**Kick-off: tracked bomb disposal robot**

Regional police and airport teams need a remote-controlled robot on tracks, with an arm and gripper, to carry suspect objects away from people. They order about ten a year. Each team's own mechanic looks after it with ordinary hand tools.

**Access**
- Pass a 750 mm doorway.
- Climb 35° stairs with risers up to 180 mm.
- Park in a van bay 1.8 m long. The arm may lie over the ends of the chassis.
- Weigh no more than 650 kg, the limit of the tail lift.
- Cover 200 m from the cordon on level ground within 15 minutes.

**Handling**
- Lift 30 kg at full stretch.
- Reach 1.8 m to either side of the centreline and 2.3 m above the floor.
- Grip objects up to 300 mm across, and turn them without limit.

**Operation**
- Run for 4 hours of mixed work on 24 V, which is what the vans charge.
- No battery may weigh more than 35 kg, because it is lifted out by hand.
- Take orders by radio, or by cable where radio is banned.
- Show the way ahead, the way behind and the gripper.
- A stop within reach of a bystander's hand must cut every drive. The robot must then stay put, on stairs too.
- It works in rain and mud, and is hosed down afterwards.

**Cost and making**

Aim for €90,000 to build, parts and labour. We are a small plate, welding and machining shop. We cut spur gears but can't grind gears, and ten a year pays for no casting dies.

The designer's answer:

## What stairs and a stretched arm ask

I take 550 kg for the robot. With 30 kg in the gripper, a 35° stair pulls back with 580 × 9.81 × sin 35° = 3,260 N.

The load hangs 690 mm beyond the wrist. With links of 600 and 505 mm and the shoulder 140 mm ahead of the slewing axis, it stands 1,935 mm out. Sideways, load and arm tip the robot about the track's outer edge with some 830 Nm. About 400 kg of hull and running gear hold it down with 400 × 9.81 × 0.335 = 1,310 Nm. These masses are estimates, but they show that weight belongs low.

## A track that meets the riser and still parks

The front ground wheel's axle is 118 mm high, below a 180 mm riser, so the main track alone would meet the nosing badly. A fixed nose rising at 30° would bring the chassis to 1,808 mm, and it couldn't press down at the top of a flight.

I choose two short front tracks that swing from -30° to +70°. At +30° the tip axle is 300 mm high. At +70° the chassis measures 1,617 mm, from the tether hook to the front cleats.

One 50 mm cross shaft of 42CrMo4 swings both frames. Half the robot's weight on the tips asks for 2,700 N × 0.365 m = 985 Nm, and the worm drive gives 1,100 Nm. The same shaft's ends carry the front wheels, whose tooth discs let each main track drive its front belt. No extra traction motor is needed.

## Pulling 550 kg at a crawl

A 13-tooth sprocket at 40 mm pitch has a radius of 82.8 mm. The stair needs 3,260 × 0.0828 = 270 Nm, or 135 Nm a side. Each 800 W gearmotor gives 220 Nm, which leaves 85 Nm a side for track drag. At 193°/s the robot makes 0.28 m/s. A faster ratio would eat that reserve.

The tracks are bought endless. Four wheels a side carry them, and the middle two are sprung on swing arms with about 25 mm of travel. A jack screw below the front top roller sets the tension. Axles fixed to the hull are turned from 42CrMo4, those on the swing arms and slides from C45, and wheels from 6061 with tyres cured onto their rims.

## Keeping the arm's motors in the turret

With a motor at each joint, the shoulder drive would carry the whole arm's moment, about 1,020 Nm, and the elbow and wrist motors would ride on the arm as well.

Instead, three worm wheels sit on the shoulder axis. One turns the lower arm. The other two drive elbow and wrist through 1:1 chains, so each section keeps its attitude when the one before it moves. Each drive then carries the moment of its own section, with the weight of all that follows hung on that section's end. With the arm level and loaded:

- **Shoulder:** about 480 Nm of 1,040.
- **Elbow:** about 280 Nm of 600.
- **Wrist:** 30 × 9.81 × 0.69 = 203 Nm, plus about 55 Nm for wrist and gripper. That is 258 Nm of 295, the tightest of the three.

The elbow's duplex 12B chain pulls 600 / 0.0518 = 11.6 kN at rated torque, about a fifth of its breaking load. Crossed roller rings carry shoulder, elbow, turret and gripper roll, because one ring takes force and tipping moment together.

We can't grind worms, so the four worm sets are bought matched: hardened steel on aluminium bronze, module 4, 40 to 1. One size serves shoulder, elbow, wrist and front tracks.

## Turning to either side

The turret turns 400°, which covers every heading, so a slip ring isn't worth its price. A loom twists along the axis over 530 mm instead. An 18-tooth pinion on a 110-tooth gear, both hobbed here, gives 350 Nm. With the arm stretched and loaded that turns the turret on slopes up to about 17°. On steeper ground the operator folds the arm first. The tipping sum holds only on the level, though, so the base board, which is screwed to the hull's tray, must get a tilt sensor by which the controller limits the outreach. The model has none yet. Before release those limits must be worked out and tested, and they will cost reach on slopes.

## Gripping without a wire across the roll joint

Endless roll rules out a cable to the jaws. A screw therefore runs along the roll axis from a motor on the wrist. It pulls a crosshead that swings two parallelogram linkages, so the pads stay parallel up to 361 mm apart. The jaw motor must follow when the gripper rolls, or the grip would change.

At 10 Nm and 0.15 thread friction, the M20 screw pulls about 5 kN. The links turn that into roughly 450 N a jaw when nearly shut. Holding 30 kg by friction at 0.5 needs 294 N a jaw. A margin of 1.5 is thin for a load that mustn't fall, so the jaws bite with the motor's short-time 17 Nm. That gives 450 × 1.7 = 765 N, and the self-locking screw keeps it.

## Plate where a casting would need a die

Ten a year and €90,000 settle the structure. The hull is laser-cut S355 with 10 mm sides and a 6 mm belly, welded tight. The nose's bores are machined in line afterwards, since welding moves them.

The arm links are aluminium boxes. One plate, the webs and the rolled ends are welded; the other plate is dowelled and screwed on, so chains and shafts go in from the side. Hubs and spacers are turned, sheet covers are laser-cut, and the camera housing is sintered PA12.

## Lead, copper and the stop button

Lithium would save mass, but the tail lift leaves 100 kg to spare and lead-acid is cheaper. Two 12 V, 100 Ah blocks in series give 24 V at 30.5 kg each. Hoses take their gas out through the stern.

Drives and electronics together draw up to 2 × 39 + 18 + 2 = 98 A in steady work, behind a 125 A fuse. The stop button on the tail opens the contactor and the traction controller's enable input. Spring brakes then hold tracks, front tracks, turret and the three arm drives; self-locking worms hold roll, jaws and camera.

The arm cable runs in clips along the lower arm's back, with loops at shoulder and elbow. Covers sit on gaskets or sealant, and most cables enter through glands. The camera head's wires come up its hollow post, and its floor has drains.

## From bare hull to last cover

The hull is welded, machined and painted. Tilt drive, traction motors, wheels and tracks follow, then the batteries under their electronics tray. The deck arrives with its slewing ring fitted. The turret grows from its left wall outward, and the lower arm joins it before the right wall closes the gear case. Then come upper arm, wrist, gripper and camera head.

For service, the batteries lift out through a hatch once the tray is off. Chains are tightened through a lid in each link's belly, and a side door reaches the turret's electronics.

## Verdicts

- **Doorway, 750 mm:** met, 670 mm over the tracks with the arm pointing ahead.
- **Van bay, 1.8 m:** met, 1,617 mm with the front tracks up.
- **Mass, 650 kg:** 550 kg by estimate. The parts' masses must be added up, and the first robot weighed.
- **35° stairs:** torque suffices; grip and balance are to be tested.
- **200 m in 15 minutes:** met, 12 minutes.
- **30 kg at full stretch:** met by calculation in all three drives, on estimated arm masses. The wrist has 14% in hand.
- **Reach, 1.8 m aside and 2.3 m up:** met, 1,996 mm to the side and 2,544 mm up with the jaws shut.
- **300 mm grip and endless roll:** met, 361 mm. Hold on smooth objects is to be tested.
- **4 hours on 24 V:** to be tested. 100 Ah allows 25 A on average at best.
- **Battery, 35 kg:** met, 30.5 kg.
- **Radio, cable and views:** a modem, a tether socket and cameras for all three views are fitted. Whether radio and tether carry 200 m is to be tested. The operator sees one picture at a time, and the teams have yet to say if that will do.
- **Stop:** it cuts every drive. Holding on stairs is to be tested.
- **Rain and hose:** to be tested.
- **Upkeep with hand tools:** batteries, tracks and chains need only hex keys and spanners. Wheel bearings are pressed in, so how a mechanic changes them has to be worked out.
- **€90,000:** not costed. Parts and hours must be priced before release. Plate construction, lead-acid batteries, the twisting loom and one worm size serve it.

Two more weak spots stay open. The chin clears the ground by only 58 mm, and must rise if the teams meet higher debris between the tracks. A robot this slow also spends long minutes in the open. I must ask them whether they want stronger traction motors for a faster ratio.

A third bars release: the driven arm joints have no hard stops and rely on the controller. An overrun could tear a chain and drop the load, so no robot leaves us until shoulder, elbow and wrist have fixed stops, sized for the drives' peak torque. Because a drive that runs onto the next joint's stop also pulls that joint's chain, the motor currents must be capped at what the chains bear. With elbow and wrist both on their stops, the shoulder's peak of 1,664 Nm could put 1,664 / 0.0458 = 36 kN on a wrist chain that breaks at 29 kN. The places of the stops, the plates that carry them and the caps have to be worked out together. The model still lacks the fixed stops and the current caps. Turret and front tracks need stops too, since an overrun would tear the loom or run the worm off its sector.

design.py (build123d, millimetres) builds the pieces and their assembly, and ends with product, the parts list, where each made piece names the folder of its shop programs. Its other words: bodies: what moves as one, the first standing still; joins: how the copies of a body hold; joints: a tree, each at 0 in the pose drawn; stops: copies that meet at the end of a range; loops: pins that close a linkage; couples: gears, screws, belts and cables; rolls: how it runs on the floor; springs: their two ends; order: each copy with the way it comes from, and how far; show: about six seconds of the product at work; along: threaded on before the wire is fixed; bends: pressed aside as the other moves; yearly: how many are made in a year; spec: the ratings, loads, sizes and flows of such a product; drives: what moves each axis; tools: tool points with their payload; harnesses: wires and cables with their ends, holds and runs, cut to length. Part 1 of 6:

FILE: design.py
"""Tracked bomb disposal robot: two main tracks, two tilting front tracks, and a five-axis arm that is driven from its turret."""
import math
from contextlib import contextmanager

from build123d import *


FRONT_TILT = 30
HEADING = 72
LOWER_RISE, UPPER_RISE, WRIST_RISE = 65, 43, -9  # each link against the level
JAW_SWING = 30
HEAD_PAN, HEAD_TILT = 0, 0

# Fits and standard faces
EDGE = 0.5  # lead-in chamfer
SNUG, TIGHT, FORCED = 0.01, 0.02, 0.05  # interference of a bearing's journal, of a seat or keyed hub, and of a plain press fit
PLAY = 0.06  # running clearance
END_PLAY = 0.2
PILOT = 3  # length of a centring spigot
REGISTER, REGISTER_PLAY, WIDE_REGISTER_PLAY = 2, 0.04, 0.14  # the recess that centres the outer ring of a crossed roller bearing; its play up to 200 across, and over
JOURNAL_PLAY = 0.03  # f7, in a composite bush
DOWEL_L = 24
TORQUE_DOWEL, TORQUE_GRIP = 10, 15  # four dowels pass the torque of each worm wheel, 121 MPa of shear at most; they are pressed this deep into it
BACKLASH = 0.05  # of cut teeth, in modules
CLEAR = {3: 3.4, 4: 4.5, 5: 5.5, 6: 6.6, 8: 9, 10: 11}  # ISO 273 clearance holes
PITCH = {3: 0.5, 4: 0.7, 5: 0.8, 6: 1, 8: 1.25, 10: 1.5, 20: 2.5}  # ISO 261 coarse threads
WASHERS = {10: (10.5, 20, 2), 20: (21, 37, 3)}  # ISO 7089
NUTS = {6: (10, 5.2), 20: (30, 18)}  # ISO 4032: across the flats, height
KEYS = {16: (5, 5, 3, 2.3), 30: (8, 7, 4, 3.3), 40: (12, 8, 5, 3.3), 50: (14, 9, 5.5, 3.8), 55: (16, 10, 6, 4.3)}  # DIN 6885: width, height, depth in shaft and hub
SHAFT_HEX, AXLE_HEX, LARGE_HEX = 25.4, 31.75, 46  # across the flats of hexagon seats; the first two take sprockets bored to 1 and 1 1/4 inch
BEARINGS = {"6206": (30, 62, 16), "6008": (40, 68, 15), "6005": (25, 47, 12), "NA4911": (55, 80, 25), "6804": (20, 32, 7)}
ROLLER_RINGS = {  # bore, outside, width, rollers' circle, roller, holes, inner circle, outer circle, thread, counterbore and its depth
    "Slew": (160, 295, 35, 227.5, 14, 12, 184, 270, 10, 17.5, 10.8),
    "Shoulder": (90, 210, 25, 147.5, 10, 12, 112, 187, 8, 14, 8.6),
    "Elbow": (80, 165, 22, 124, 8.8, 10, 97, 148, 5, 9.5, 5.4),
    "Roll": (55, 120, 15, 85, 6, 8, 65, 105, 5, 9.5, 5.4),
}
BUSHES = {15: (17, 12, 23, 1), 25: (28, 11.5, 35, 1.5), 30: (34, 16, 42, 2)}  # ISO 3547, flanged: outside, length, flange, its thickness
GASKET_T, GASKET_GAP = 2, 1.7  # as cut, and as squeezed
FOAM_T, FOAM_GAP, FOAM_W = 5, 3.6, 8  # the same for a closed-cell strip, and its width
HEX_HUBS = {  # across the flats, outside, the thread, length and place of the two set screws, and the angle from one to the other
    "Front boss": (LARGE_HEX, 76, 8, 12, 35, 60),
    "Elbow sprocket": (LARGE_HEX, 80, 6, 10, -19, -60),
    "Elbow flange": (LARGE_HEX, 76, 6, 10, 5.5, 60),
    "Wrist sprocket": (SHAFT_HEX, 56, 6, 10, 10, 60),
    "Axle sprocket": (AXLE_HEX, 56, 6, 10, 10, 60),
    "Wrist hub": (SHAFT_HEX, 48, 6, 10, 24, 60),
}

# Hull
HULL_HALF, SIDE_T, WALL_T = 215, 10, 6
HULL_IN = HULL_HALF - SIDE_T
TAIL_X, STEP_X, BOW_X = -865, -600, 204
BELLY_Z, TAIL_FLOOR_Z, TAIL_Z, DECK_Z = 85, 195, 385, 450
DECK_T, FRAME_T, FRAME_W, COVER_T = 12, 10, 33, 4
RIM_Z = DECK_Z - DECK_T - FRAME_T
BELLY = [(TAIL_X, TAIL_FLOOR_Z), (-730, TAIL_FLOOR_Z), (-570, BELLY_Z), (BOW_X, BELLY_Z)]
BEND_R = 14
HATCH_X, HATCH_L, HATCH_W, HATCH_LAP = -380, 422, 410, 24
SCREW_LINE_X, SCREW_LINE_Y = (HATCH_L - HATCH_LAP) / 2, (HATCH_W - HATCH_LAP) / 2
HATCH_SCREWS = [(HATCH_X + i * SCREW_LINE_X / 2, k * SCREW_LINE_Y / 2) for i in range(-2, 3) for k in range(-2, 3) if 2 in (abs(i), abs(k))]
DECK_SCREWS = [(x, s * SCREW_LINE_Y) for x in (-130, -55, 30, 185) for s in (-1, 1)] + [(189, s * 70) for s in (-1, 1)]
SUNK_SCREWS = [(HATCH_X + x, s * SCREW_LINE_Y) for x in (-150, -50, 50, 150) for s in (-1, 1)] + [(HATCH_X - SCREW_LINE_X, s * 48) for s in (-1, 1)]  # under the hatch's gasket
TAIL_LINE_X, TAIL_PITCH = -848, (77, 78)
TAIL_SCREWS = [(TAIL_LINE_X + i * TAIL_PITCH[0], (k - 2.5) * TAIL_PITCH[1]) for i in range(4) for k in range(6) if i in (0, 3) or k in (0, 5)]
MOUNT_SCREWS = [x + side * 25 for x in (-465, -220, 150) for side in (-1, 1)]  # pairs of threads for accessories, in the deck's edges
NOSE_HALF, NOSE_X, CHIN_X, CHIN_Z = 95, BOW_X + WALL_T, 456, 58  # the chin stays behind the cleats of the front tracks at every tilt
NOSE_IN = NOSE_HALF - SIDE_T
HOOD_Z, HOOD_SLOPE, HOOD_L = 502, 16, 308
HOOD_SCREWS = (25, 130, 235)
NOSE_RIB_AT, NOSE_RIB_SLOPE, NOSE_RIB_L, NOSE_RIB_W = (270, 330), 42, 110, 12

# Running gear
TRACK_Y, TRACK_W, FRONT_Y, FRONT_W = 285, 100, 195, 70
BELT_T, CORD, CLEAT_H, CLEAT_FOOT, CLEAT_TOP = 15, 6.5, 14, 16, 11
LUG_H, LUG_FOOT, LUG_TOP, LUG_W = 16, 18, 9, 16
TRACK_LUGS, TRACK_CLEATS, FRONT_LUGS, FRONT_CLEATS = 75, 112, 31, 46
WHEEL_R, WHEEL_W, RIM_D, RIM_W, RIM_WEB, RIM_DISH = 89, 70, 146, 25, 10, 132
WHEEL_Z = WHEEL_R + BELT_T + CLEAT_H
WHEEL_Y = TRACK_Y - WHEEL_W / 2
DISC_T = WHEEL_W - 2 * RIM_W
HUB_D, COLLAR_D, RIM_CIRCLE, RIM_SCREWS = 80, 118, 100, 5
REAR_WHEEL, FRONT_WHEEL = (-540, WHEEL_Z), (360, WHEEL_Z)
SPRUNG_WHEELS = [(-255, WHEEL_Z), (55, WHEEL_Z)]
SPROCKET, SPROCKET_R, SPROCKET_RIM_D, SPROCKET_FLANGE = (-795, 290), 76, 122, 14
SPROCKET_TEETH, FRONT_TEETH = 13, 15
REAR_ROLLER, FRONT_ROLLER, ROLLER_R = (-540, 324), (137, 339), 60
AXLE_D, AXLE_COLLAR, SPIGOT_D, WASHER_T = 30, 38, 20, 4
AXLE_FOOT_D, AXLE_FOOT_T = 58, 8
STUD_THREAD, STUD_L, STUD_RELIEF, STUD_SEAT = 20, 20, (16, 5), 22  # a nut draws each stub to the hull with 80 kN, so that its foot stays down at 3 g
PIVOT_D, PIVOT_FILLET, PIVOT_PLAY = 25, 1, 0.5
TIP_RING_D, TIP_RING_BORE, TIP_CIRCLE = 94, 56, 76
SWING_Y, SWING_T, SWING_RANGE = 226, 21, (-3, 10)
SWING_PIVOT, STRUT_FOOT, STRUT_TOP = (112, 6), (-134, -18), (-128, 197)  # from the wheel's centre
STOP_R, STOP_D = 55, 20
STRUT_Y, EYE_W, EYE_D, EYE_BORE = 275, 16, 30, 16
POT_D, POT_NECK, POT_END, POT_FLOOR, POT_BORE = 55, 28, 155, 38, 47
PLUNGER_NECK, PLUNGER_END, PLUNGER_FLOOR, PLUNGER_BORE, VENT_D = 20, 115, 28, 41, 4
SPRING_D, SPRING_WIRE, SPRING_COILS, SPRING_FREE = 39, 5, 14, 175
SPRING_FITTED = math.dist(STRUT_FOOT, STRUT_TOP) - POT_FLOOR - PLUNGER_FLOOR
BUMP_D, BUMP_BORE, BUMP_L = 25, 10.5, 125  # ISO 10069-1; it bears from 1.3 kN at the wheel on, and with the spring holds 5.8 kN off the stop pin
SLIDE_T, SLIDE_W, SLIDE_END, SLIDE_SCREWS, JACK_AT, JACK_L, JACK_T, JACK_SCREWS = 15, 46, 146, (70, 92), 156, 16, 14, 15
SLIDE_SLOT, JACK_SCREW_L = (20, 138), 60  # a main track's roller goes 10 down and 40 up, for a cord 2994 to 3028 long
SLIDE_KEY, SLIDE_KEYS = (40, 28), (42, 116)  # two keys in a front frame guide the slide of its tip roller
FRONT_L, FRONT_FRAME_Y, FRONT_FRAME_T, FRONT_BOSS_D = 365, 110, 15, HEX_HUBS["Front boss"][1]
GUIDE_Y, GUIDE_T, GUIDE_POST_D, GUIDE_SLEEVE, GUIDE_POSTS = 210, 15, 24, 16, [(115, -36), (115, 36), (250, -39), (250, 39)]
TILT_D, TILT_BUSH_D, TILT_BUSH_L, TILT_FLANGE, TILT_FLANGE_D, TILT_BUSH_CIRCLE, TILT_SHOULDER = 50, 66, 28, 12, 104, 86, 154
TILT_AXLE_D, TILT_COLLAR, TILT_FILLET, TILT_KEY = 40, 48, 2.5, (0, 125)
TRACTION_CIRCLE, TRACTION_SPIGOT, TRACTION_SHAFT = 102, 80, 40

# Worm stages of shoulder, elbow, wrist and front tracks
# Each is a gear maker's matched set: a case-hardened, ground worm and a throated wheel of aluminium bronze.
# By DIN 3996, 1100 N m loads the flanks with 535 MPa of the 660 that they bear, and 1664 N m the roots with 98 MPa of 128.
WORM_MODULE, WORM_D, WORM_L, WORM_NECK, WORM_SPAN, WORM_WALL, WORM_KEYWAY = 4, 44, 76, 33, 89, 20, 49
WORM_LEAD, WORM_FLANK = math.pi * WORM_MODULE, math.tan(math.radians(20))
WORM_TEETH, SECTOR_HALF, WORM_WHEEL_D, WORM_WHEEL_W, WORM_BACKLASH = 40, 67.5, 174, 32, 0.3
WORM_RISE = (WORM_TEETH * WORM_MODULE + WORM_D) / 2
TAPER_D, TAPER_OD, TAPER_W = 30, 55, 17  # taper roller bearing 32006
MOTOR_FLANGE, MOTOR_D, MOTOR_SHAFT, MOTOR_SHAFT_L, BRAKE_L, ENCODER_DROP = 72, 70, 16, 48, 60, 56
MOTOR_COLLAR = (24, 10)  # the gearmotor's own output bearing, which holds its shaft
MOTOR_SCREWS = [(x, y) for x in (-29, 29) for y in (-29, 29)]
DISC_SPRING_H, DISC_SPRING_ROOM = 3.9, 50.5  # DIN 2093 A 50, pressed from 4.1
CAP_T, CAP_RIM, CUP_DEPTH, CUP_BACK = 14, 2, WORM_WALL - TAPER_W, 45
RECOIL_T, SHIM_T = 2 * DISC_SPRING_H, 1
TILT_WORM_Y, SECTOR_CIRCLE, SECTOR_HUB_D, SECTOR_FLANGE_D, SECTOR_HOLES, TILT_MIDDLE = 30, 84, 66, 104, 12, 20
TILT_WORM_Z = WHEEL_Z + WORM_RISE
FACE_X = FRONT_WHEEL[0] + WORM_SPAN + WORM_WALL
TILT_WALL_H, TILT_WALL_DROP, TILT_WALL_SCREWS = 105, 38, (-18, 18)

# Turret
SLEW_MODULE, SLEW_TEETH, SLEW_PINION, SLEW_GEAR_T, SLEW_GEAR_Z, SLEW_MOTOR_AT = 3, 110, 18, 25, 400, -60
SLEW_REACH = SLEW_MODULE * (SLEW_TEETH + SLEW_PINION) / 2
SLEW_MOTOR_CIRCLE, PEDESTAL_D, SKIRT_D, SLEW_Z = 68, 210, 232, DECK_Z - REGISTER
TURRET_Z, TURRET_FLOOR_T, TURRET_TOP, BAY_TOP = 580, 12, 828, 735
SHOULDER_X, SHOULDER_Z = 140, 688
TURRET_BACK, CASE_BACK, CASE_FRONT = -130, SHOULDER_X - WORM_SPAN - WORM_WALL, SHOULDER_X + WORM_SPAN + WORM_WALL
CASE_LEFT, CASE_RIGHT, LEFT_WALL_T, PLATE_T = 12, -208, 20, 10
TURRET_LEFT, TURRET_RIGHT = CASE_LEFT + LEFT_WALL_T, CASE_RIGHT - PLATE_T
SHOULDER_Y = TURRET_LEFT - REGISTER
ARM_DRIVES = {"Shoulder": (-25, 379), "Elbow": (-98, 324), "Wrist": (-171, 234)}  # plane of the worm, length of the gearmotor
WALL_SCREWS_Z, WALL_SCREWS_Y, FLOOR_SCREWS_X = (598, 630, 688, 722), (-170, -98, -26), (-112, -30, 125, 200)
BAY_SCREWS_Z, BAY_SCREWS_Y, BAY_LEDGE, WALL_DOWEL_Z = (600, 715), (-175, -98, -21), 14, 746
TENON_Z, TENON_LAND, TENON_PLAY = (760, 812), 16, 0.2  # the cross walls lead the worms' thrust into the side walls
WALL_BACK, WALL_FRONT = CASE_BACK - TENON_LAND, CASE_FRONT + TENON_LAND
LID_SCREWS_X, BAY_LID_SCREWS_X = (68, 140, 212), (-95, -5)
BAY_DOOR_AT, BAY_DOOR, BAY_WINDOW = (-44, 652.5), (152, 143), (126, 117)  # a hand reaches the arm's fuse and the plugs through it
BAY_DOOR_SCREWS = [(i * x, k * z) for x, z in ((36, 65), (69.5, 36)) for i in (-1, 1) for k in (-1, 1)]
WHEEL_FLANGE_D, WHEEL_FLANGE_T, WHEEL_BOSS = 134, 14, 14
WHEEL_HUB_L = WORM_WHEEL_W + WHEEL_FLANGE_T + WHEEL_BOSS
TUBE_D, SHAFT_D, JOURNAL_D = 55, 30, 25
CAP_D, CAP_SPIGOT, CAP_CIRCLE, CAP_FLANGE = 84, 56, 70, 7

# Arm
CHAIN_PITCH, CHAIN_ROLLER, CHAIN_INNER, CHAIN_W, CHAIN_H, CHAIN_ROW, TOOTH_W = 19.05, 12.07, 11.68, 22.7, 16.13, 19.46, 10.8  # ISO 606 12B
ELBOW_TEETH, WRIST_TEETH, WRIST_SPROCKET_W = 17, 15, 30
LOWER_L, UPPER_L = 31.5 * CHAIN_PITCH, 26.5 * CHAIN_PITCH
LOWER, UPPER = (LOWER_L, 92, 78), (UPPER_L, 95, 72)  # length, radius at the root and at the tip
LOWER_Y, LOWER_PLATE_T, LOWER_ROOM, UPPER_HALF, BAND_T = 60, 12, 86, 55, 4
LOWER_IN, LOWER_OUT, UPPER_IN = LOWER_Y + LOWER_PLATE_T, LOWER_Y + LOWER_PLATE_T + LOWER_ROOM, UPPER_HALF - PLATE_T
WEB_T, WEB_SCREWS, WEB_INSET, WEB_DOWEL, DOWEL_SLOT = 12, 7, 6.5, 65, 8
CHAIN_LID, CHAIN_WINDOW = (150, 90), (120, 66)  # in the belly of each link, over the turnbuckles
CHAIN_LID_SCREWS = [(side * x, y) for x, y in ((68, 0), (35, -38), (35, 38)) for side in (-1, 1)]
SHAFT_FLOAT, IDLER_FLOAT = 0.4, 1.5  # end float of the drive shaft, set by a shim, and the gap at each bearing of the idler shaft
RIB_L, RIB_W, RIB_H, RIB_X, RIB_Y, RIB_SCREWS = 420, 12, 10, 320, 28, (-180, 0, 180)
TURNBUCKLE_PITCHES, TURNBUCKLE_ROD, TURNBUCKLE_AF, TURNBUCKLE_L, TAKE_UP, ANCHOR_L = 7, 12, 17, 64, 20, 22
ELBOW_RANGE, WRIST_RANGE = (-165, 55), (-130, 90)  # each against the link before it
FLANGE_R, FLANGE_HALF, FLANGE_T, FLANGE_HUB_D, FLANGE_HUB_L, FLANGE_GAP, ELBOW_DOWELS = 90, 80, 14, HEX_HUBS["Elbow flange"][1], 42, 55, [(82, -56), (82, 56)]
TUBE_END, ELBOW_CHAIN_Y, ELBOW_TUBE_START = 122, 105, -2
NEEDLE_SHOULDER, KEEPER_T = 73, 2
LOWER_CHAIN_Y = TUBE_END + BUSHES[30][3] + END_PLAY + WRIST_SPROCKET_W / 2
UPPER_CHAIN_Y = ELBOW_TUBE_START - BUSHES[30][3] - END_PLAY - WRIST_SPROCKET_W / 2

# Wrist and gripper, from the wrist's axis
CHEEK_Y, CHEEK_R, CHEEK_SCREWS, WRIST_HUB_L, WRIST_HUB_D, WRIST_HUB_CIRCLE = UPPER_HALF + BUSHES[30][3] + END_PLAY, 46, (-38, -13, 12), 30, 46, 62
MOTOR_PLATE_X, MOTOR_PLATE_T, HOUSING_L, HOUSING_R, HOUSING_EAR, HOUSING_FLOOR = 205, 12, 38, 72, 40, 12
ROLL_X = MOTOR_PLATE_X + MOTOR_PLATE_T + HOUSING_L
PALM_X, PALM_DISC, PALM_L, PALM_W = ROLL_X + ROLLER_RINGS["Roll"][2], 14, 44, 104
ROLL_MODULE, ROLL_TEETH, ROLL_PINION, ROLL_GEAR_T, ROLL_MOTOR_AT = 2, 56, 22, 16, 50
ROLL_SHAFT_END = MOTOR_PLATE_T + ROLL_GEAR_T + 5.5
WRIST_MOTOR_SCREWS, WRIST_MOTOR_SPIGOT = [(x, y) for x in (-20, 20) for y in (-20, 20)], 32
JAW_T, LINK_T, LINK_W, LINK_L, LINK_GAP, JAW_L = 26, 8, 26, 200, 0.25, 180
GRIP_HALF = JAW_T / 2 + LINK_T + 2 * LINK_GAP
LINK_PIVOT, IDLE_OFFSET, CRANK, JAW_RANGE = (375, 66), (-25, 38), 40, (-12, 44)
CRANK_AT = -90 - sum(JAW_RANGE) / 2
PAD_T, PAD_L, PIN_D, PIN_GRIP = 5, 110, 12, 0.03
PAD_X, PAD_W, VEE_W, VEE_DEPTH, VEE_R = 120, 50, 60, 8, 8
JAW_FACE = LINK_PIVOT[1] + LINK_L * math.sin(math.radians(JAW_RANGE[0])) - PAD_T  # the pads meet when the jaws are shut
BRIDGE_X, BRIDGE_L, BRIDGE_SCREWS, PALM_SCREWS, PALM_SCREW_X = 421, 20, (-17, 17), (-43, -17, 17, 43), 33
JAW_THREAD, JAW_JOURNAL, JAW_SCREW_X, JAW_FLAT, JAW_FLAT_L = 20, 15, 222, 5.5, 20
THRUST_D, THRUST_H, THRUST_BACKING = 28, 9, 3  # thrust ball bearing 51102 and the washer behind it
BRIDGE_HALF, HORN_W, HORN_L, JAW_FLOAT = 25, 8, 13, 0.2

# Camera head
HEAD_X, HEAD_Y, HEAD_PLATE_T, HEAD_PLATE_SCREWS = -100, -8, 8, [(x, y) for x in (20, 65) for y in (-22, 22)]
HEAD_W, HEAD_H, HEAD_WALL, HEAD_LIFT, HEAD_BOSS = 104, 106, 4, 7, 20
POST_D, POST_BORE, POST_FLANGE, POST_CIRCLE, PAN_BORE = 20, 13, 5, 42, 18
HEAD_SHAFT, PAN_MODULE, PAN_TEETH, PAN_PINION, PAN_MOTOR_AT, PAN_GEAR_T, SHELF_Z, SHEET_T = 6, 1, 40, 32, -45, 8, 33, 3
SHELF_SCREWS = [(-25, -41.5), (-38, -10), (38, 6)]
HEAD_LID_SCREWS = [(x, y) for x in (-45, 45) for y in (-45, 45)]
SMALL_MOTOR_SCREWS = [(x, y) for x in (-24, 9) for y in (-9, 9)]
HEAD_AXIS_Z, CRADLE_RISE, CRADLE_HUB_L, CRADLE_CIRCLE, CAMERA_D = 88, 58, 8, 22, 96
TRUNNION_D, TRUNNION_BORE, TRUNNION_BOSS, WIRE_SEAL = 16, 10, (28, 3), (5, 16)
HEAD_SEALS = {HEAD_SHAFT: (12, 2), TRUNNION_D: (22, 3)}  # lip seals: outside, width
HEAD_DRAIN_D, HEAD_DRAINS = 3, [(x, y) for x in (-45, 45) for y in (-45, 45)]
CAMERA_SCREWS = [(-15, 0), (15, 0)]
WING_X, WING_Y, WING_Z = 68, 138, 68
WING_SCREWS = [(WING_X, 34), (WING_X, 12)]

# Radio box and stern
RADIO_X, RADIO_Y, RADIO_L, RADIO_W, RADIO_H = -712, -153, 155, 116, 306
RADIO_Z, RADIO_END_T, BRIM, WHIP, RADIO_VENT = TAIL_Z + GASKET_GAP + COVER_T, 15, 3, (45, 20), (-40, -30)
RADIO_FEET, RADIO_EDGE_SCREWS = [(x, y) for x in (-30, 30) for y in (-18, 28)], (-45, 45)
MODEM_Z, MODEM_SCREWS, RADIO_GLANDS = 185, [(x, z) for x in (-50, 50) for z in (-40, 40)], {"stick": (30, 35), "rear camera": (0, 35), "radio": (-30, 35)}
REAR_CAMERA_Z, MAST_Y, MAST_SCREWS, MAST_LEAD_Z, STICK = 240, 32, (120, 195), 90, (-660, 150)
GUIDE_BRACKET_SCREWS = [(-28, 95), (-28, 165)]
TETHER_GUIDE_L, TETHER_GUIDE_Y, TETHER_GUIDE_Z, HOOK_ROD, HOOK_R, HOOK_L = 138, -110, 365, 16, 32, 50
ISOLATOR, TETHER_SOCKET = (30, 330), (0, 250)  # on the stern wall
STOP_BUTTON = (-795, -25)  # on top of the tail, free to a palm from above
STEP_LEADS, VENTS = {"radio": (-15, 410), "rear camera": (15, 410)}, [(78, 410), (156, 410)]  # in the step wall

# Electrics
GLAND_THREAD, GLAND_NUT_T = 16, 2.8
BATTERY_X, BATTERY_PITCH, BATTERY_L, BATTERY_W, BATTERY_H, POLE_X, POLE_Y, POLE_H = -310, 172, 330, 171, 214, 135, 55, 10
GAS_NIPPLE, GAS_NIPPLE_H, GAS_OUTLETS = (-27, -50), 10, [(45, 255), (-45, 255)]
LINK_REACH, BUFFER_D, BUFFER_BORE, BUFFER_H, BUFFERS = BATTERY_PITCH / 2 - POLE_Y, 44, 16, 40, [(x, y) for x in (-440, -224) for y in (-108, 108)]
BULKHEAD_T, BULKHEAD_HALF, BULKHEAD_SCREWS, CHARGE_NOTCH = 12, 166, (-140, -50, 50, 140), 58
BULKHEADS = [BATTERY_X + side * (BATTERY_PITCH + BULKHEAD_T / 2) for side in (-1, 1)]
RAIL_H, RAIL_SCREWS_Z = 100, (258, 322)
TRAY_X, TRAY_HALF, TRAY_Z, TRAY_T, TRAY_SCREWS_X, TRAY_SCREWS_Y = (-540, -200), 179, 342, 8, (-372, -212), (40, 127)
TRAY_SCREWS = [(x, side * (BULKHEAD_HALF + PLATE_T / 2)) for x in TRAY_SCREWS_X for side in (-1, 1)] + [(BULKHEADS[0], y) for y in TRAY_SCREWS_Y]
TRAY_WINDOWS, GUARD_T = [(-422, -260, 128, 165), (-394, -360, -40, 70)], 1.6  # over the poles, and for the minus lead
TRAY_TOP, SPACER_H, BOARD_T, BOARD_HOLE = TRAY_Z + TRAY_T, 8, 1.6, 3.2
POWER_UNITS = {  # place on the tray, size, screws, studs
    "Traction controller": ((-455, -85), (120, 166, 26), [(x, y) for x in (-20, 20) for y in (-76, 76)], [(45, 0), (-47, -65), (-47, -35), (-47, 0), (-47, 30), (-47, 69), (45, 35)]),
    "Main fuse": ((-470, 154), (76, 36, 20), [(-9, 0), (9, 0)], [(27, 0), (-27, 0)]),
    "Contactor": ((-502, 85), (76, 66, 46), [(-30, 0), (30, 0)], [(0, 20), (0, -20)]),
    "Fuse box": ((-425, 85), (56, 66, 36), [(-18, 0), (18, 0)], [(-14, 20), (-14, -20), (17, 20), (17, -20)]),
}
BAR_STUDS = {"Traction controller": 5, "Contactor": 1}  # a copper bar joins them
TERMINAL_L, BAR_STUD_L, BAR_W, BAR_FOOT, BAR_SLOT, BAR_DIODE, DIODE_LUG = 12, 16, 18, 18, 9, 55, 19
TAP_Z, LUG_T = SHEET_T + NUTS[6][1], 1  # the drives' lug lies on the nut of the bar, under a second nut
BOARDS = {  # length, width, holes
    "Base board": (140, 260, [(x, y) for x in (-42, 42) for y in (-123, -40, 40, 123)]),
    "Turret board": (180, 125, [(x, y) for x in (-77, 0, 77) for y in (-45, 55)]),
    "Arm board": (120, 78, [(x, y) for x in (-36, 36) for y in (-33, 33)]),
}
ARM_SOCKETS = {"ARM IN": (-51, 20, [-3.85, 3.85]), "HEAD": (-51, -14, [-8.35, 8.35]), "GRIP CAMERA": (51, 23, [0]), "ROLL": (51, 0, [0]), "JAW": (51, -23, [0])}  # place, and pegs along the row
PEG_D, PEG_AHEAD = 3, 4.32  # Micro-Fit 3.0 headers
BASE_BOARD_X, TURRET_BOARD = -285, (-113, 660)
CABLE_POST_Y, CABLE_POST_END, CABLE_POST_Z, CABLE_POST_H, CABLE_POST_SCREWS = 7.5, -25, 308, 72, (316, 332)
LOOM_ARM_END, LOOM_ARM_Z, LOOM_ARM_H, LOOM_ARM_SCREWS = 25, 170, 32, (162, 178)
LOOM_CLIPS, CAMERA_CLIP, TILT_CLIP_X = [(-116, 353), (-58, LOOM_ARM_Z), (14, LOOM_ARM_Z)], (-38, 370), -55
SLEW_LEAD_X, ARM_LEAD, MOTOR_LEAD_Z = -150, (-75, 620), 598
ARM_BOX_X, ARM_BOX_L, ARM_BOX_W, ARM_BOX_H, ARM_BOX_WALL = 262, 250, 100, 52, 5
ARM_BOX_SCREWS = [(x, y) for x in (-85, 85) for y in (-16, 16)]
ARM_LID_SCREWS = [(x, side * y) for x, y in ((-120, 38), (0, 45), (120, 38)) for side in (-1, 1)]
ARM_GLANDS = {"box": (90, -104, 20), "grip camera": (90, 30, 38), "roll": (-90, -100, 15), "jaw": (-90, -100, 38), "head": (180, -14, 20)}  # wall, along it, height
MICROPHONE = (-90, 50, 36)
CLIP_W, CLIP_T, CLIP_TAB, CLIP_PITCH = 12, 1.5, 8, 125
TRAY_CLIP, TAIL_CLIPS, BULKHEAD_CLIP, NOSE_CLIP, TURRET_CLIP = (-485, 25), [(-626, 24), (-626, 46)], 94, -11, (-14, 688)
LOWER_CLIPS, CHEEK_CLIPS, HEAD_CLIP = [(60 + k * CLIP_PITCH, -12) for k in range(5)], [(130, 2), (130, -30)], (-10, -20)
HEAD_TIE = (3, 72)  # on the back wall of the head
FRONT_CAMERA_Z, CAMERA_FOOT_SCREWS = 336, (-63, 63)


# ---------------------------------------------------------------- Features that many pieces share

RIGHT, LEFT, DOWN = Rot(90, 0, 0), Rot(-90, 0, 0), Rot(180, 0, 0)  # where a piece's own z points
AHEAD = Plane.YZ.location
BACK = AHEAD * Rot(0, 180, 0)
ON = (Align.CENTER, Align.CENTER, Align.MIN)
UNDER = (Align.CENTER, Align.CENTER, Align.MAX)


def polar(radius, angle, about=(0, 0)):
    return about[0] + radius * math.cos(math.radians(angle)), about[1] + radius * math.sin(math.radians(angle))


def circle_of(d, count, start=0, about=(0, 0)):
    return [polar(d / 2, start + 360 * k / count, about) for k in range(count)]


def plus(a, b):
    return a[0] + b[0], a[1] + b[1]


def bearing_of(a, b):
    return math.degrees(math.atan2(b[1] - a[1], b[0] - a[0]))


def ring_holes(ring, outer=False, about=(0, 0)):
    """The screw holes of a crossed roller ring."""
    count, inner_circle, outer_circle = ROLLER_RINGS[ring][5:8]
    return circle_of(outer_circle if outer else inner_circle, count, 0 if ring == "Slew" else 180 / count, about)


def wheel_dowels():
    """Between the screws of an arm's worm wheel."""
    return circle_of(ROLLER_RINGS["Shoulder"][6], 4)


def level(z):
    return Pos(0, 0, z)


def outline(points, radius=0):
    area = sum(a[0] * b[1] - a[1] * b[0] for a, b in zip(points, [*points[1:], points[0]]))
    with BuildSketch() as sketch:
        Polygon(*(points if area > 0 else points[::-1]), align=None)
        if radius:
            fillet(sketch.vertices(), radius)
    return sketch.sketch


def panel(x0, x1, y0, y1, radius=0):
    return outline([(x0, y0), (x1, y0), (x1, y1), (x0, y1)], radius)


def centred(size, radius):
    return panel(-size[0] / 2, size[0] / 2, -size[1] / 2, size[1] / 2, radius)


def slot(length, width):
    with BuildSketch() as sketch:
        SlotOverall(length, width)
    return sketch.sketch


def steps(outside, inside=(), z=0, edge=EDGE):
    """Half the section of a turned piece, from rows of (diameter, length) that rise from z. Every outer corner is chamfered."""
    def flank(rows):
        points, high = [], z
        for d, length in rows:
            points += [Vector(d / 2, high), Vector(d / 2, high + length)]
            high += length
        return points

    corners = flank(outside) + flank(inside or [(0, sum(row[1] for row in outside))])[::-1]
    points = []
    for before, corner, after in zip([corners[-1], *corners], corners, [*corners[1:], corners[0]]):
        come, go = corner - before, after - corner
        short = min(come.length, go.length)
        cut = min(edge, short / 2.5) if short > EDGE else 0
        points += [corner - come.normalized() * cut, corner + go.normalized() * cut] if cut and corner.X and come.cross(go).Z > 0 else [corner]
    return Plane.XZ * outline([(p.X, p.Y) for p in points])


def folded(points, thickness, radius):
    """The section of a bent sheet: points run along its outer face, with the metal on their left."""
    path = [Vector(p) for p in points]
    ways = [(b - a).normalized() for a, b in zip(path, path[1:])]
    lefts = [Vector(-way.Y, way.X) for way in ways]
    other = [p + (a + b) * (thickness / (1 + a.dot(b))) for p, a, b in zip(path, [lefts[0], *lefts], [*lefts, lefts[-1]])]
    with BuildSketch() as sketch:
        add(outline([(p.X, p.Y) for p in path + other[::-1]]))
        for k in range(1, len(path) - 1):
            outer, inner = (path[k], other[k]) if ways[k - 1].cross(ways[k]).Z > 0 else (other[k], path[k])
            fillet(sketch.vertices().sort_by_distance(inner)[0], radius)
            fillet(sketch.vertices().sort_by_distance(outer)[0], radius + thickness)
    return sketch.sketch


def wraps(wheels):
    """For a band that runs anticlockwise round wheels of (centre, radius): the angle at which it meets each, and how far it wraps it."""
    leaves = [bearing_of(a, b) - math.degrees(math.acos((ra - rb) / math.dist(a, b))) for (a, ra), (b, rb) in zip(wheels, [*wheels[1:], wheels[0]])]
    return [(meets, (goes - meets) % 360) for meets, goes in zip([leaves[-1], *leaves], leaves)]


def wrapped(wheels, offset=0):
    """The face inside such a band."""
    arcs = [[polar(r + offset, meets + wrap * f, centre) for f in (0, 0.5, 1)] for (centre, r), (meets, wrap) in zip(wheels, wraps(wheels))]
    with BuildSketch() as sketch:
        with BuildLine():
            for arc, following in zip(arcs, [*arcs[1:], arcs[0]]):
                ThreePointArc(*arc)
                Line(arc[2], following[0])
        make_face()
    return sketch.sketch


def stations(wheels, count, cord=0):
    """Evenly pitched places on such a band, as (point, outward angle); the pitch is measured at its cord."""
    legs, turns = [], wraps(wheels)
    for (centre, r), (meets, wrap), (ahead, ahead_r) in zip(wheels, turns, [*wheels[1:], wheels[0]]):
        legs.append((math.radians(wrap) * (r + cord), centre, r, meets, wrap))
        legs.append((math.dist(polar(r, meets + wrap, centre), polar(ahead_r, meets + wrap, ahead)), centre, r, meets + wrap, 0))
    places, pitch, run = [], sum(leg[0] for leg in legs) / count, 0
    for length, centre, r, angle, wrap in legs:
        while run < length and len(places) < count:
            outward = angle + wrap * run / length
            places.append((polar(0 if wrap else run, outward + 90, polar(r, outward, centre)), outward))
            run += pitch
        run -= length
    return places


def gear_outline(module, teeth, backlash):
    """Involute teeth of 20 degrees, one of them centred on +x."""
    pitch, pressure = module * teeth / 2, math.radians(20)
    base, root, tip = pitch * math.cos(pressure), pitch - 1.25 * module, pitch + module
    foot = max(base, root)
    radii = [foot + (tip - foot) * f for f in (0, 0.15, 0.4, 0.7, 1)]
    rolls = [math.acos(base / r) for r in radii]
    halves = [math.degrees(math.pi / teeth / 2 - backlash / pitch / 2 + math.tan(pressure) - pressure - math.tan(a) + a) for a in rolls]
    with BuildSketch() as sketch:
        with BuildLine():
            for k in range(teeth):
                at, ahead = 360 * k / teeth, 360 * (k + 1) / teeth
                for side in (-1, 1):
                    Spline(*[polar(r, at + side * half) for r, half in zip(radii, halves)])
                    if foot > root:
                        Line(polar(root, at + side * halves[0]), polar(foot, at + side * halves[0]))
                ThreePointArc(polar(tip, at - halves[-1]), polar(tip, at), polar(tip, at + halves[-1]))
                ThreePointArc(polar(root, at + halves[0]), polar(root, (at + ahead) / 2), polar(root, ahead - halves[0]))
        make_face()
    return sketch.sketch


def worm_gap(z):
    """What the worm's thread sweeps out of its wheel at that distance from the middle plane; the gap lies on +x."""
    pitch, flanks, roots = WORM_RISE - WORM_D / 2, [], []
    deepest, rim = math.sqrt((WORM_D / 2 + 1.25 * WORM_MODULE) ** 2 - z * z), WORM_RISE - WORM_WHEEL_D / 2
    for side in (-1, 1):
        flank = []
        for reach in [deepest + (rim - deepest) * k / 6 for k in range(7)]:
            r = math.hypot(reach, z)
            along = side * (WORM_LEAD / 4 + WORM_BACKLASH / 2 - (r - WORM_D / 2) * WORM_FLANK) + WORM_LEAD * math.asin(z / r) / math.tau
            touch = (reach - WORM_D / 2) / (side * WORM_FLANK * reach / r + WORM_LEAD * z / math.tau / r ** 2)
            if not flank:
                roots.append(polar(WORM_RISE - reach, math.degrees(along / pitch)))
            flank.append(polar(math.hypot(touch, WORM_RISE - reach), math.degrees(math.atan2(touch, WORM_RISE - reach) - (touch - along) / pitch)))
        flanks.append(flank)
    with BuildSketch(mode=Mode.PRIVATE) as sketch:
        with BuildLine():
            for flank in flanks:
                Spline(*flank)
            Polyline(flanks[0][0], *roots, flanks[1][0])
            Line(flanks[0][-1], flanks[1][-1])
        make_face()
    return level(z) * sketch.sketch


def worm_teeth(gaps):
    """A right-handed wheel about its middle plane, with a tooth on +x. Its throat and its flanks wrap the worm, so that they touch along lines."""
    with BuildPart(mode=Mode.PRIVATE) as gap:
        loft([worm_gap((WORM_WHEEL_W / 2 + EDGE) * k / 3) for k in range(-3, 4)])
    Cylinder(WORM_WHEEL_D / 2, WORM_WHEEL_W)
    Torus(WORM_RISE, WORM_D / 2 - WORM_MODULE, mode=Mode.SUBTRACT)
    add([Rot(0, 0, 360 * (k + 0.5) / WORM_TEETH) * gap.part for k in range(-gaps // 2, gaps // 2)], mode=Mode.SUBTRACT)


def sink(face, points, profile):
    """Holes of the (radius, depth) profile, down from a face whose z points out of the metal."""
    with BuildPart(mode=Mode.PRIVATE) as cutter:
        revolve(Plane.XZ * outline([(0, 0), *[(r, -depth) for r, depth in profile]]), Axis.Z)
    add([face * Pos(*point) * cutter.part for point in points], mode=Mode.SUBTRACT)


def holes(face, points, d, depth):
    sink(face, points, [(d / 2, 0), (d / 2, depth), (0, depth)])


def seats(face, points, d, depth):
    """Bored or reamed holes with a lead-in."""
    sink(face, points, [(d / 2 + EDGE, 0), (d / 2, EDGE), (d / 2, depth), (0, depth)])


def dowel_holes(face, points, d, depth):
    """Blind and reamed; a dowel is tight in them."""
    r = (d - TIGHT) / 2
    sink(face, points, [(r + EDGE, 0), (r, EDGE), (r, depth), (0, depth + 0.6 * r)])


def tapped(face, points, m, depth):
    """Blind threads, with the core hole three pitches deeper."""
    core, drilled = (m - PITCH[m]) / 2, depth + 3 * PITCH[m]
    sink(face, points, [(m / 2, 0), (m / 2, depth), (core, depth), (core, drilled), (0, drilled + 0.6 * core)])


def countersunk(face, points, m, depth):
    head, r = 1.12 * m, CLEAR[m] / 2
    sink(face, points, [(head, 0), (r, head - r), (r, depth), (0, depth)])


def counterbored(face, points, m, depth, sunk):
    head, r = {4: 8, 5: 10, 6: 11, 8: 15, 10: 18}[m] / 2, CLEAR[m] / 2
    sink(face, points, [(head, 0), (head, sunk), (r, sunk), (r, depth), (0, depth)])


def key_place(d, z):
    return Pos(d / 2 - KEYS[d][2], 0, z) * Rot(0, 90, 0)


def keyseat(d, z, length):
    add(key_place(d, z) * make_key(d, length), mode=Mode.SUBTRACT)


def keyway(d, z0, z1):
    width, _, _, depth = KEYS[d]
    extrude(level(z0) * panel(0, d / 2 + depth, -width / 2, width / 2), z1 - z0, mode=Mode.SUBTRACT)


def hexagon(across):
    """A flat faces +x."""
    return outline(circle_of(across / math.cos(math.pi / 6), 6, 30))


def set_screw_places(hub, reach):
    """On two neighbouring flats, that far from the axis."""
    *_, z, second = HEX_HUBS[hub]
    return [Rot(0, 0, angle) * Pos(reach, 0, z) * AHEAD for angle in (0, second)]


def hex_bore(hub, z0, z1):
    across, outside, m, *_ = HEX_HUBS[hub]
    extrude(level(z0) * hexagon(across), z1 - z0, mode=Mode.SUBTRACT)
    for face in set_screw_places(hub, outside / 2 + EDGE):
        holes(face, [(0, 0)], m, outside / 2)


def hex_seats(flats):
    """Rows of (across, shoulder, free end). The hub slides up to the shoulder; its set screws keep it there, and press the shaft into the opposite flats."""
    for across, shoulder, free in flats:
        extrude(level(shoulder) * (hexagon(2 * across) - hexagon(across - PLAY)), free - shoulder, mode=Mode.SUBTRACT)


def service_cover(size, screw_holes, thickness, window=None):
    """A flat lid on M4 screws, or with a window its gasket."""
    with BuildPart() as cover:
        extrude(centred(size, 8), thickness)
        holes(level(thickness), screw_holes, CLEAR[4], thickness)
        if window:
            extrude(centred(window, 10), thickness, mode=Mode.SUBTRACT)
    return cover.part


def service_window(face, window, screw_holes, thickness):
    extrude(face * centred(window, 10), -thickness, mode=Mode.SUBTRACT)
    holes(face, screw_holes, 4, thickness)


# ---------------------------------------------------------------- Standard parts

def hex_socket(across, top, depth):
    extrude(level(top) * outline(circle_of(across / math.cos(math.pi / 6), 6)), -depth, mode=Mode.SUBTRACT)


def make_cap_screw(m, length):
    head, key = {3: (5.5, 2.5), 4: (7, 3), 5: (8.5, 4), 6: (10, 5), 8: (13, 6), 10: (16, 8)}[m]
    with BuildPart() as screw:
        revolve(steps([(m, length), (head, m)], z=-length, edge=0), Axis.Z)
        chamfer(screw.edges().sort_by(Axis.Z)[-1], m / 10)
        hex_socket(key, m, 0.55 * m)
    return screw.part


def make_button_screw(m, length):
    head, key = {3: (5.7, 2), 4: (7.6, 2.5), 5: (9.5, 3), 6: (10.5, 4), 8: (14, 5), 10: (17.5, 6)}[m]
    with BuildPart() as screw:
        with BuildSketch(Plane.XZ):
            with BuildLine():
                Polyline((0.2 * head, 0.55 * m), (0, 0.55 * m), (0, -length), (m / 2, -length), (m / 2, 0), (head / 2, 0), (head / 2, 0.08 * m))
                RadiusArc((head / 2, 0.08 * m), (0.2 * head, 0.55 * m), -0.6 * head)
            make_face()
        revolve(axis=Axis.Z)
        hex_socket(key, 0.55 * m, 0.35 * m)
    return screw.part


def make_countersunk_screw(m, length):
    with BuildPart() as screw:
        revolve(Plane.XZ * outline([(0, 0), (0, -length), (m / 2, -length), (m / 2, -0.62 * m), (1.12 * m, 0)]), Axis.Z)
        hex_socket(0.62 * m, 0, 0.4 * m)
    return screw.part


def make_hexagon_screw(m, length):
    across, head = {8: (13, 5.3)}[m]
    with BuildPart() as screw:
        Cylinder(m / 2, length, align=UNDER)
        extrude(outline(circle_of(across / math.cos(math.pi / 6), 6)), head)
    return screw.part


def make_set_screw(m, length):
    with BuildPart() as screw:
        Cylinder(m / 2, length, align=UNDER)
        hex_socket(m / 2, 0, m / 2)
    return screw.part


def make_washer(m):
    bore, outside, thickness = WASHERS[m]
    with BuildPart() as washer:
        revolve(steps([(outside, thickness)], [(bore, thickness)], edge=0), Axis.Z)
    return washer.part


def make_nut(m):
    across, height = NUTS[m]
    with BuildPart() as nut:
        extrude(Rot(0, 0, 30) * hexagon(across), height)
        holes(level(height), [(0, 0)], m, height)
    return nut.part


def make_dowel(d, length):
    with BuildPart() as pin:
        revolve(steps([(d, length)]), Axis.Z)
    return pin.part


def make_key(d, length):
    with BuildPart(mode=Mode.PRIVATE) as key:
        with BuildSketch():
            SlotOverall(length, KEYS[d][0])
        extrude(amount=KEYS[d][1])
    return key.part


def make_bearing_ring(number, inner):
    bore, outside, width = BEARINGS[number]
    race = bore + 0.32 * (outside - bore)
    with BuildPart() as ring:
        revolve(steps([(race, width)], [(bore, width)]) if inner else steps([(outside, width)], [(race + 0.1, width)]), Axis.Z)
    return ring.part


def make_taper_cone():
    with BuildPart() as cone:
        revolve(Plane.XZ * outline([(TAPER_D / 2, 1), (TAPER_D / 2 + 1, 0), (25, 0), (25, 4), (21.5, TAPER_W), (TAPER_D / 2, TAPER_W)]), Axis.Z)
    return cone.part


def make_taper_cup():
    with BuildPart() as cup:
        revolve(Plane.XZ * outline([(25.03, 4), (TAPER_OD / 2, 4), (TAPER_OD / 2, TAPER_W), (21.53, TAPER_W)]), Axis.Z)
    return cup.part


def make_thrust_shaft_race():
    with BuildPart() as race:
        revolve(steps([(THRUST_D, THRUST_H / 3), (THRUST_D - 1.5, THRUST_H / 3)], [(JAW_JOURNAL, 2 * THRUST_H / 3)], edge=0), Axis.Z)
    return race.part


def make_thrust_housing_race():
    with BuildPart() as race:
        revolve(steps([(THRUST_D, THRUST_H / 3)], [(JAW_JOURNAL + 1, THRUST_H / 3)], z=2 * THRUST_H / 3, edge=0), Axis.Z)
    return race.part


def make_roller_ring(name, inner):
    bore, outside, width, circle, roller, _, _, _, m, head, sunk = ROLLER_RINGS[name]
    r, vee, middle = circle / 2, 0.707 * roller, width / 2
    with BuildPart() as ring:
        if inner:
            revolve(Plane.XZ * outline([(bore / 2 + 1, 0), (r, 0), (r, middle - vee), (r + vee, middle), (r, middle + vee), (r, width),
                                        (bore / 2 + 1, width), (bore / 2, width - 1), (bore / 2, 1)]), Axis.Z)
            holes(level(width), ring_holes(name), m, width)
            if name == "Shoulder":
                holes(level(width), wheel_dowels(), TORQUE_DOWEL + TIGHT, width)
        else:
            r += 0.1
            revolve(Plane.XZ * outline([(r, 0), (outside / 2, 0), (outside / 2, width), (r, width), (r, middle + vee), (r + vee, middle), (r, middle - vee)]), Axis.Z)
            sink(level(width), ring_holes(name, True), [(head / 2, 0), (head / 2, sunk), (CLEAR[m] / 2, sunk), (CLEAR[m] / 2, width), (0, width)])
    return ring.part


def make_bush(bore):
    outside, length, flange, lip = BUSHES[bore]
    with BuildPart() as bush:
        revolve(steps([(outside, length - lip), (flange, lip)], [(bore + PLAY, length)], z=lip - length), Axis.Z)
    return bush.part


def make_shaft_seal():
    with BuildPart() as seal:
        revolve(Plane.XZ * outline([(31, 0), (31, 7), (26, 7), (TILT_D / 2, 2), (TILT_D / 2, 1), (27, 1), (27.5, 5), (29.5, 5), (29.5, 0)]), Axis.Z)
    return seal.part


def make_lip_seal(shaft):
    (outside, width), r = HEAD_SEALS[shaft], shaft / 2
    with BuildPart() as seal:
        revolve(Plane.XZ * outline([(outside / 2, 0), (outside / 2, width), (r + 1.5, width), (r + 1.5, width / 2), (r, width), (r, width - EDGE), (r + 1, 0)]), Axis.Z)
    return seal.part


def make_wire_seal():
    bore, length = WIRE_SEAL
    with BuildPart() as seal:
        revolve(steps([(TRUNNION_BORE, length)], [(bore, length)]), Axis.Z)
    return seal.part


def make_slew_seal():
    """Its body is drawn as stretched onto the skirt, and its lip as free: the bearing's face bends it up."""
    r, lip = SKIRT_D / 2, -1.2
    with BuildPart() as seal:
        revolve(Plane.XZ * outline([(r, 3), (r + 5.5, lip), (r + 7, lip), (r + 2, 4), (r + 5, 4.5), (r + 5, 8), (r, 8)]), Axis.Z)
    return seal.part


def make_worm_shim():
    with BuildPart() as shim:
        revolve(steps([(TAPER_OD - 0.2, SHIM_T)], [(CUP_BACK, SHIM_T)], edge=0), Axis.Z)
    return shim.part


def make_disc_spring():
    with BuildPart() as disc:
        revolve(Plane.XZ * outline([(24, 0), (25, 0), (25, 3), (13.7, DISC_SPRING_H), (12.7, DISC_SPRING_H), (12.7, DISC_SPRING_H - 3)]), Axis.Z)
    return disc.part


def chain_radius(teeth):
    return CHAIN_PITCH / 2 / math.sin(math.pi / teeth)


def sprocket_outline(teeth):
    """A roller's seat lies on +y."""
    r, seat = chain_radius(teeth), 0.505 * CHAIN_ROLLER
    with BuildSketch() as sketch:
        Circle(r + 4)
        with PolarLocations(r, teeth, 90):
            Polygon(polar(seat, -115), polar(10, -25, polar(seat, -115)), polar(10, 25, polar(seat, 115)), polar(seat, 115), align=None, mode=Mode.SUBTRACT)
            Circle(seat, mode=Mode.SUBTRACT)
    return sketch.sketch


def make_elbow_sprocket():
    start, length = LOWER_IN - ELBOW_CHAIN_Y, TUBE_END - LOWER_IN
    with BuildPart() as sprocket:
        for row in (-1, 1):
            extrude(level(row * CHAIN_ROW / 2) * sprocket_outline(ELBOW_TEETH), TOOTH_W / 2, both=True)
        holes(level(length), [(0, 0)], 70, 2 * length)
        revolve(steps([(62, 3), (HEX_HUBS["Elbow sprocket"][1], length - 3)], [(LARGE_HEX - PLAY, length)], z=start), Axis.Z)
        hex_bore("Elbow sprocket", start, start + length)
    return sprocket.part


def make_wrist_sprocket(name):
    across, outside, *_ = HEX_HUBS[name]
    with BuildPart() as sprocket:
        extrude(sprocket_outline(WRIST_TEETH), TOOTH_W / 2, both=True)
        holes(level(TOOTH_W), [(0, 0)], 50, 2 * TOOTH_W)
        revolve(steps([(outside, WRIST_SPROCKET_W)], [(across - PLAY, WRIST_SPROCKET_W)], z=-WRIST_SPROCKET_W / 2), Axis.Z)
        hex_bore(name, -WRIST_SPROCKET_W / 2, WRIST_SPROCKET_W / 2)
    return sprocket.part


def turnbuckle(width):
    """Two chain anchors, one with a right-hand and one with a left-hand thread, in a sleeve between lock nuts; it lies along z"""
    half = TURNBUCKLE_PITCHES * CHAIN_PITCH / 2
    with BuildPart(mode=Mode.PRIVATE) as unit:
        extrude(hexagon(TURNBUCKLE_AF), TURNBUCKLE_L / 2 - TURNBUCKLE_ROD / 2, both=True)
        for end in (level(0), DOWN):
            extrude(end * level(TURNBUCKLE_L / 2) * Rot(0, 0, 30) * hexagon(TURNBUCKLE_AF), -TURNBUCKLE_ROD / 2)
            extrude(end * level(half) * panel(-CHAIN_H / 2, CHAIN_H / 2, -width / 2, width / 2), -ANCHOR_L)
        Cylinder(TURNBUCKLE_ROD / 2, 2 * half)
        Cylinder(TURNBUCKLE_ROD / 2, TAKE_UP, mode=Mode.SUBTRACT)
        Cylinder(2, 2 * TURNBUCKLE_AF, rotation=(0, 90, 0), mode=Mode.SUBTRACT)
    return unit.part

def chain(teeth, span, rows, turned, middle):
    """The belly strand has a turnbuckle, which stands under the link's lid at the middle of the joint's range and never reaches a sprocket."""
    r, run, phase = chain_radius(teeth), span / CHAIN_PITCH, -turned * teeth / 360 % 1
    pitches = [k + phase for k in range(round(run + teeth / 2))]
    half = [(k * CHAIN_PITCH, r) if k < run else polar(r, 90 - (k - run) * 360 / teeth, (span, 0)) for k in pitches]
    wheels, width = [((0, 0), r), ((span, 0), r)], CHAIN_W + rows[-1] - rows[0]
    first = round((run - TURNBUCKLE_PITCHES) / 2 - (turned + middle) * teeth / 360 - phase)
    centre = (first + phase + TURNBUCKLE_PITCHES / 2) * CHAIN_PITCH
    with BuildPart() as loop:
        extrude(wrapped(wheels, CHAIN_H / 2) - wrapped(wheels, -CHAIN_H / 2), width / 2, both=True)
        with BuildSketch(*[Plane.XY.offset(row) for row in rows]):
            add(wrapped(wheels, CHAIN_H))
            with Locations(*half, *[(span - x, -y) for x, y in half]):
                Circle(CHAIN_ROLLER / 2, mode=Mode.SUBTRACT)
        extrude(amount=CHAIN_INNER / 2, both=True, mode=Mode.SUBTRACT)
        tensioner = AHEAD * turnbuckle(width)
        with Locations((centre, r)):
            Box(TURNBUCKLE_PITCHES * CHAIN_PITCH - ANCHOR_L, 2 * CHAIN_H, 2 * width, mode=Mode.SUBTRACT)
            add(tensioner)
    return loop.part


def make_elbow_chain():
    return chain(ELBOW_TEETH, LOWER_L, (-CHAIN_ROW / 2, CHAIN_ROW / 2), LOWER_RISE - UPPER_RISE, sum(ELBOW_RANGE) / 2)


def make_lower_wrist_chain():
    return chain(WRIST_TEETH, LOWER_L, (0,), LOWER_RISE - WRIST_RISE, sum(ELBOW_RANGE + WRIST_RANGE) / 2)


def make_upper_wrist_chain():
    return chain(WRIST_TEETH, UPPER_L, (0,), UPPER_RISE - WRIST_RISE, sum(WRIST_RANGE) / 2)


# ---------------------------------------------------------------- Bought gearmotors: the mounting face lies on z = 0, the shaft points up

def make_traction_motor():
    with BuildPart() as case:
        revolve(steps([(120, 32), (TRACTION_SPIGOT, SIDE_T)], z=-32), Axis.Z)
        extrude(level(-135) * panel(-62, 65, -62, 62, 25), 105)
        add(Pos(65, 0, -82) * AHEAD * barrel([(100, 185), (92, 45)]))
        holes(level(SIDE_T), [(0, 0)], TRACTION_SHAFT + PLAY, 50)
        tapped(level(0), circle_of(TRACTION_CIRCLE, 8, 22.5), 8, 16)
    return case.part


def make_traction_shaft():
    end = WHEEL_Y + WHEEL_W - HULL_IN
    with BuildPart() as shaft:
        revolve(steps([(TRACTION_SHAFT, 52), (50, WHEEL_Y - SPROCKET_FLANGE - HULL_IN - 12), (TRACTION_SHAFT, WHEEL_W + SPROCKET_FLANGE - 1)], z=-40), Axis.Z)
        add(key_place(TRACTION_SHAFT, end - 42) * make_key(TRACTION_SHAFT, 70))
        tapped(level(end - 1), [(0, 0)], 10, 24)
    return shaft.part


def barrel(rows, edge=2):
    with BuildPart(mode=Mode.PRIVATE) as body:
        revolve(steps(rows, edge=edge), Axis.Z)
    return body.part


def flange_outline():
    half = MOTOR_FLANGE / 2
    return panel(-half, half, -half, half, 6)


def motor_flange():
    """Through the shims, its spigot backs the worm's rear bearing, or the disc springs behind it."""
    extrude(flange_outline(), -10)
    revolve(steps([(TAPER_OD - PLAY, CUP_DEPTH - SHIM_T)], [(CUP_BACK, CUP_DEPTH - SHIM_T)], edge=0), Axis.Z)
    holes(level(0), MOTOR_SCREWS, CLEAR[6], 10)
    holes(level(0), [(0, 0)], MOTOR_SHAFT + PLAY, 20)
    holes(level(-20) * DOWN, [(0, 0)], MOTOR_COLLAR[0] + PLAY, MOTOR_COLLAR[1] + PLAY)


def make_arm_motor(name):
    length = ARM_DRIVES[name][1] - BRAKE_L
    with BuildPart() as case:
        add(level(-length) * barrel([(MOTOR_D - 2, length - 100), (MOTOR_D, 95)]))
        motor_flange()
    return case.part


BRAKE_SOCKET = Pos(0, -ENCODER_DROP - 38, 44) * RIGHT


def make_motor_brake():
    """The bright end of an arm motor: brake with release hub, and under it the encoder box with its socket."""
    with BuildPart() as end:
        add(barrel([(MOTOR_D, BRAKE_L)], 4))
        add(Pos(0, -ENCODER_DROP, 6) * barrel([(62, BRAKE_L - 6)], 4))
        holes(level(BRAKE_L), [(0, 0), (0, -ENCODER_DROP)], 20, 12)
        add(BRAKE_SOCKET * DOWN * barrel([(20, 14)], EDGE))
    return end.part


def make_tilt_motor():
    with BuildPart() as case:
        add(level(-140) * barrel([(MOTOR_D, 135)]))
        add(Pos(0, 0, -100) * BACK * barrel([(44, 42), (84, 135), (78, 48)]))
        motor_flange()
    return case.part


def make_slew_gearbox():
    with BuildPart() as case:
        revolve(steps([(82, 50), (50 - PLAY, 3)], z=-50), Axis.Z)
        extrude(level(-108) * panel(-41, 41, -41, 41, 10), 66)
        add(Pos(-30, 0, -75) * BACK * barrel([(56, 20), (76, 24)]))
        holes(level(3), [(0, 0)], 25 + PLAY, 23)
        tapped(level(0), circle_of(SLEW_MOTOR_CIRCLE, 6), 6, 12)
    return case.part


def make_slew_motor():
    with BuildPart() as motor:
        revolve(steps([(74, 128)]), Axis.Z)
    return motor.part


def make_slew_brake():
    with BuildPart() as brake:
        revolve(steps([(78, 66)], edge=3), Axis.Z)
    return brake.part


def make_motor_shaft(housing=0):
    out = housing + CUP_DEPTH + MOTOR_SHAFT_L
    with BuildPart() as shaft:
        revolve(steps([MOTOR_COLLAR, (MOTOR_SHAFT, 20 + out - MOTOR_COLLAR[1])], z=-20), Axis.Z)
        add(key_place(MOTOR_SHAFT, out - MOTOR_SHAFT_L / 2) * make_key(MOTOR_SHAFT, MOTOR_SHAFT_L - 3))
    return shaft.part


def make_slew_shaft():
    shoulder = DECK_Z - SLEW_GEAR_Z - SLEW_GEAR_T - 2
    with BuildPart() as shaft:
        revolve(steps([(25, 20 + shoulder), (MOTOR_SHAFT, SLEW_GEAR_T + 3)], z=-20), Axis.Z)
        add(key_place(MOTOR_SHAFT, shoulder + 14) * make_key(MOTOR_SHAFT, 25))
        tapped(level(shoulder + SLEW_GEAR_T + 3), [(0, 0)], 6, 16)
    return shaft.part


def make_wrist_gearbox():
    with BuildPart() as case:
        extrude(panel(-28, 28, -28, 28, 5), -58)
        revolve(steps([(WRIST_MOTOR_SPIGOT - PLAY, 3)], edge=0), Axis.Z)
        holes(level(3), [(0, 0)], 24 + PLAY, 23)
        tapped(level(0), WRIST_MOTOR_SCREWS, 5, 10)
    return case.part


def make_wrist_motor_can():
    with BuildPart() as motor:
        revolve(steps([(40, 66), (34, 14)], edge=1.5), Axis.Z)
    return motor.part


def make_roll_shaft():
    with BuildPart() as shaft:
        revolve(steps([(24, 24 + MOTOR_PLATE_T), (MOTOR_SHAFT, ROLL_GEAR_T + 1.5)], z=-20), Axis.Z)
        add(key_place(MOTOR_SHAFT, MOTOR_PLATE_T + 12.5) * make_key(MOTOR_SHAFT, 16))
        tapped(level(ROLL_SHAFT_END), [(0, 0)], 6, 14)
    return shaft.part


def make_jaw_shaft():
    """A hollow output with a flat, which takes the end of the jaw screw."""
    floor = JAW_SCREW_X - MOTOR_PLATE_X
    with BuildPart() as shaft:
        revolve(steps([(24, floor + 38)], [(0, floor + 20), (JAW_JOURNAL, 18)], z=-20), Axis.Z)
        extrude(level(floor) * panel(JAW_FLAT, 9, -6, 6), 17)
    return shaft.part


def make_head_motor():
    with BuildPart() as case:
        extrude(panel(-31, 15, -16, 16, 3), -22)
        add(Pos(-31, 0, -12.5) * BACK * barrel([(24.4, 31), (20, 5)], EDGE))
        holes(level(0), [(0, 0)], HEAD_SHAFT + PLAY, 12)
        tapped(level(0), SMALL_MOTOR_SCREWS, 3, 6)
    return case.part


def make_head_shaft():
    with BuildPart() as shaft:
        revolve(steps([(HEAD_SHAFT, 24.5)], z=-12), Axis.Z)
        extrude(level(4.5) * panel(2.5, 4, -3, 3), 8, mode=Mode.SUBTRACT)
    return shaft.part


# ---------------------------------------------------------------- Hull

SLEW_MOTOR = polar(SLEW_REACH, SLEW_MOTOR_AT)
HOOD = Pos(NOSE_X, 0, HOOD_Z) * Rot(0, HOOD_SLOPE, 0)
CHIN = [(NOSE_X, CHIN_Z), (CHIN_X, CHIN_Z), (CHIN_X, TILT_WORM_Z - TILT_WALL_DROP - FOAM_GAP)]
SWING_STOP = polar(STOP_R, 180, SWING_PIVOT)
JACK_HOLES = [(-JACK_AT - JACK_L / 2, side * JACK_SCREWS) for side in (-1, 1)]
TILT_WALLS = [FRONT_WHEEL[0] + side * (WORM_SPAN + WORM_WALL / 2) for side in (-1, 1)]
TILT_WALL_HOLES = [(x, TILT_WORM_Z + z) for x in TILT_WALLS for z in TILT_WALL_SCREWS]
TILT_DOWELS = [(x, TILT_WORM_Z) for x in TILT_WALLS]
SECTOR_DOWELS = circle_of(SECTOR_CIRCLE, SECTOR_HOLES)[::3]
SECTOR_SCREWS = [hole for hole in circle_of(SECTOR_CIRCLE, SECTOR_HOLES) if hole not in SECTOR_DOWELS]
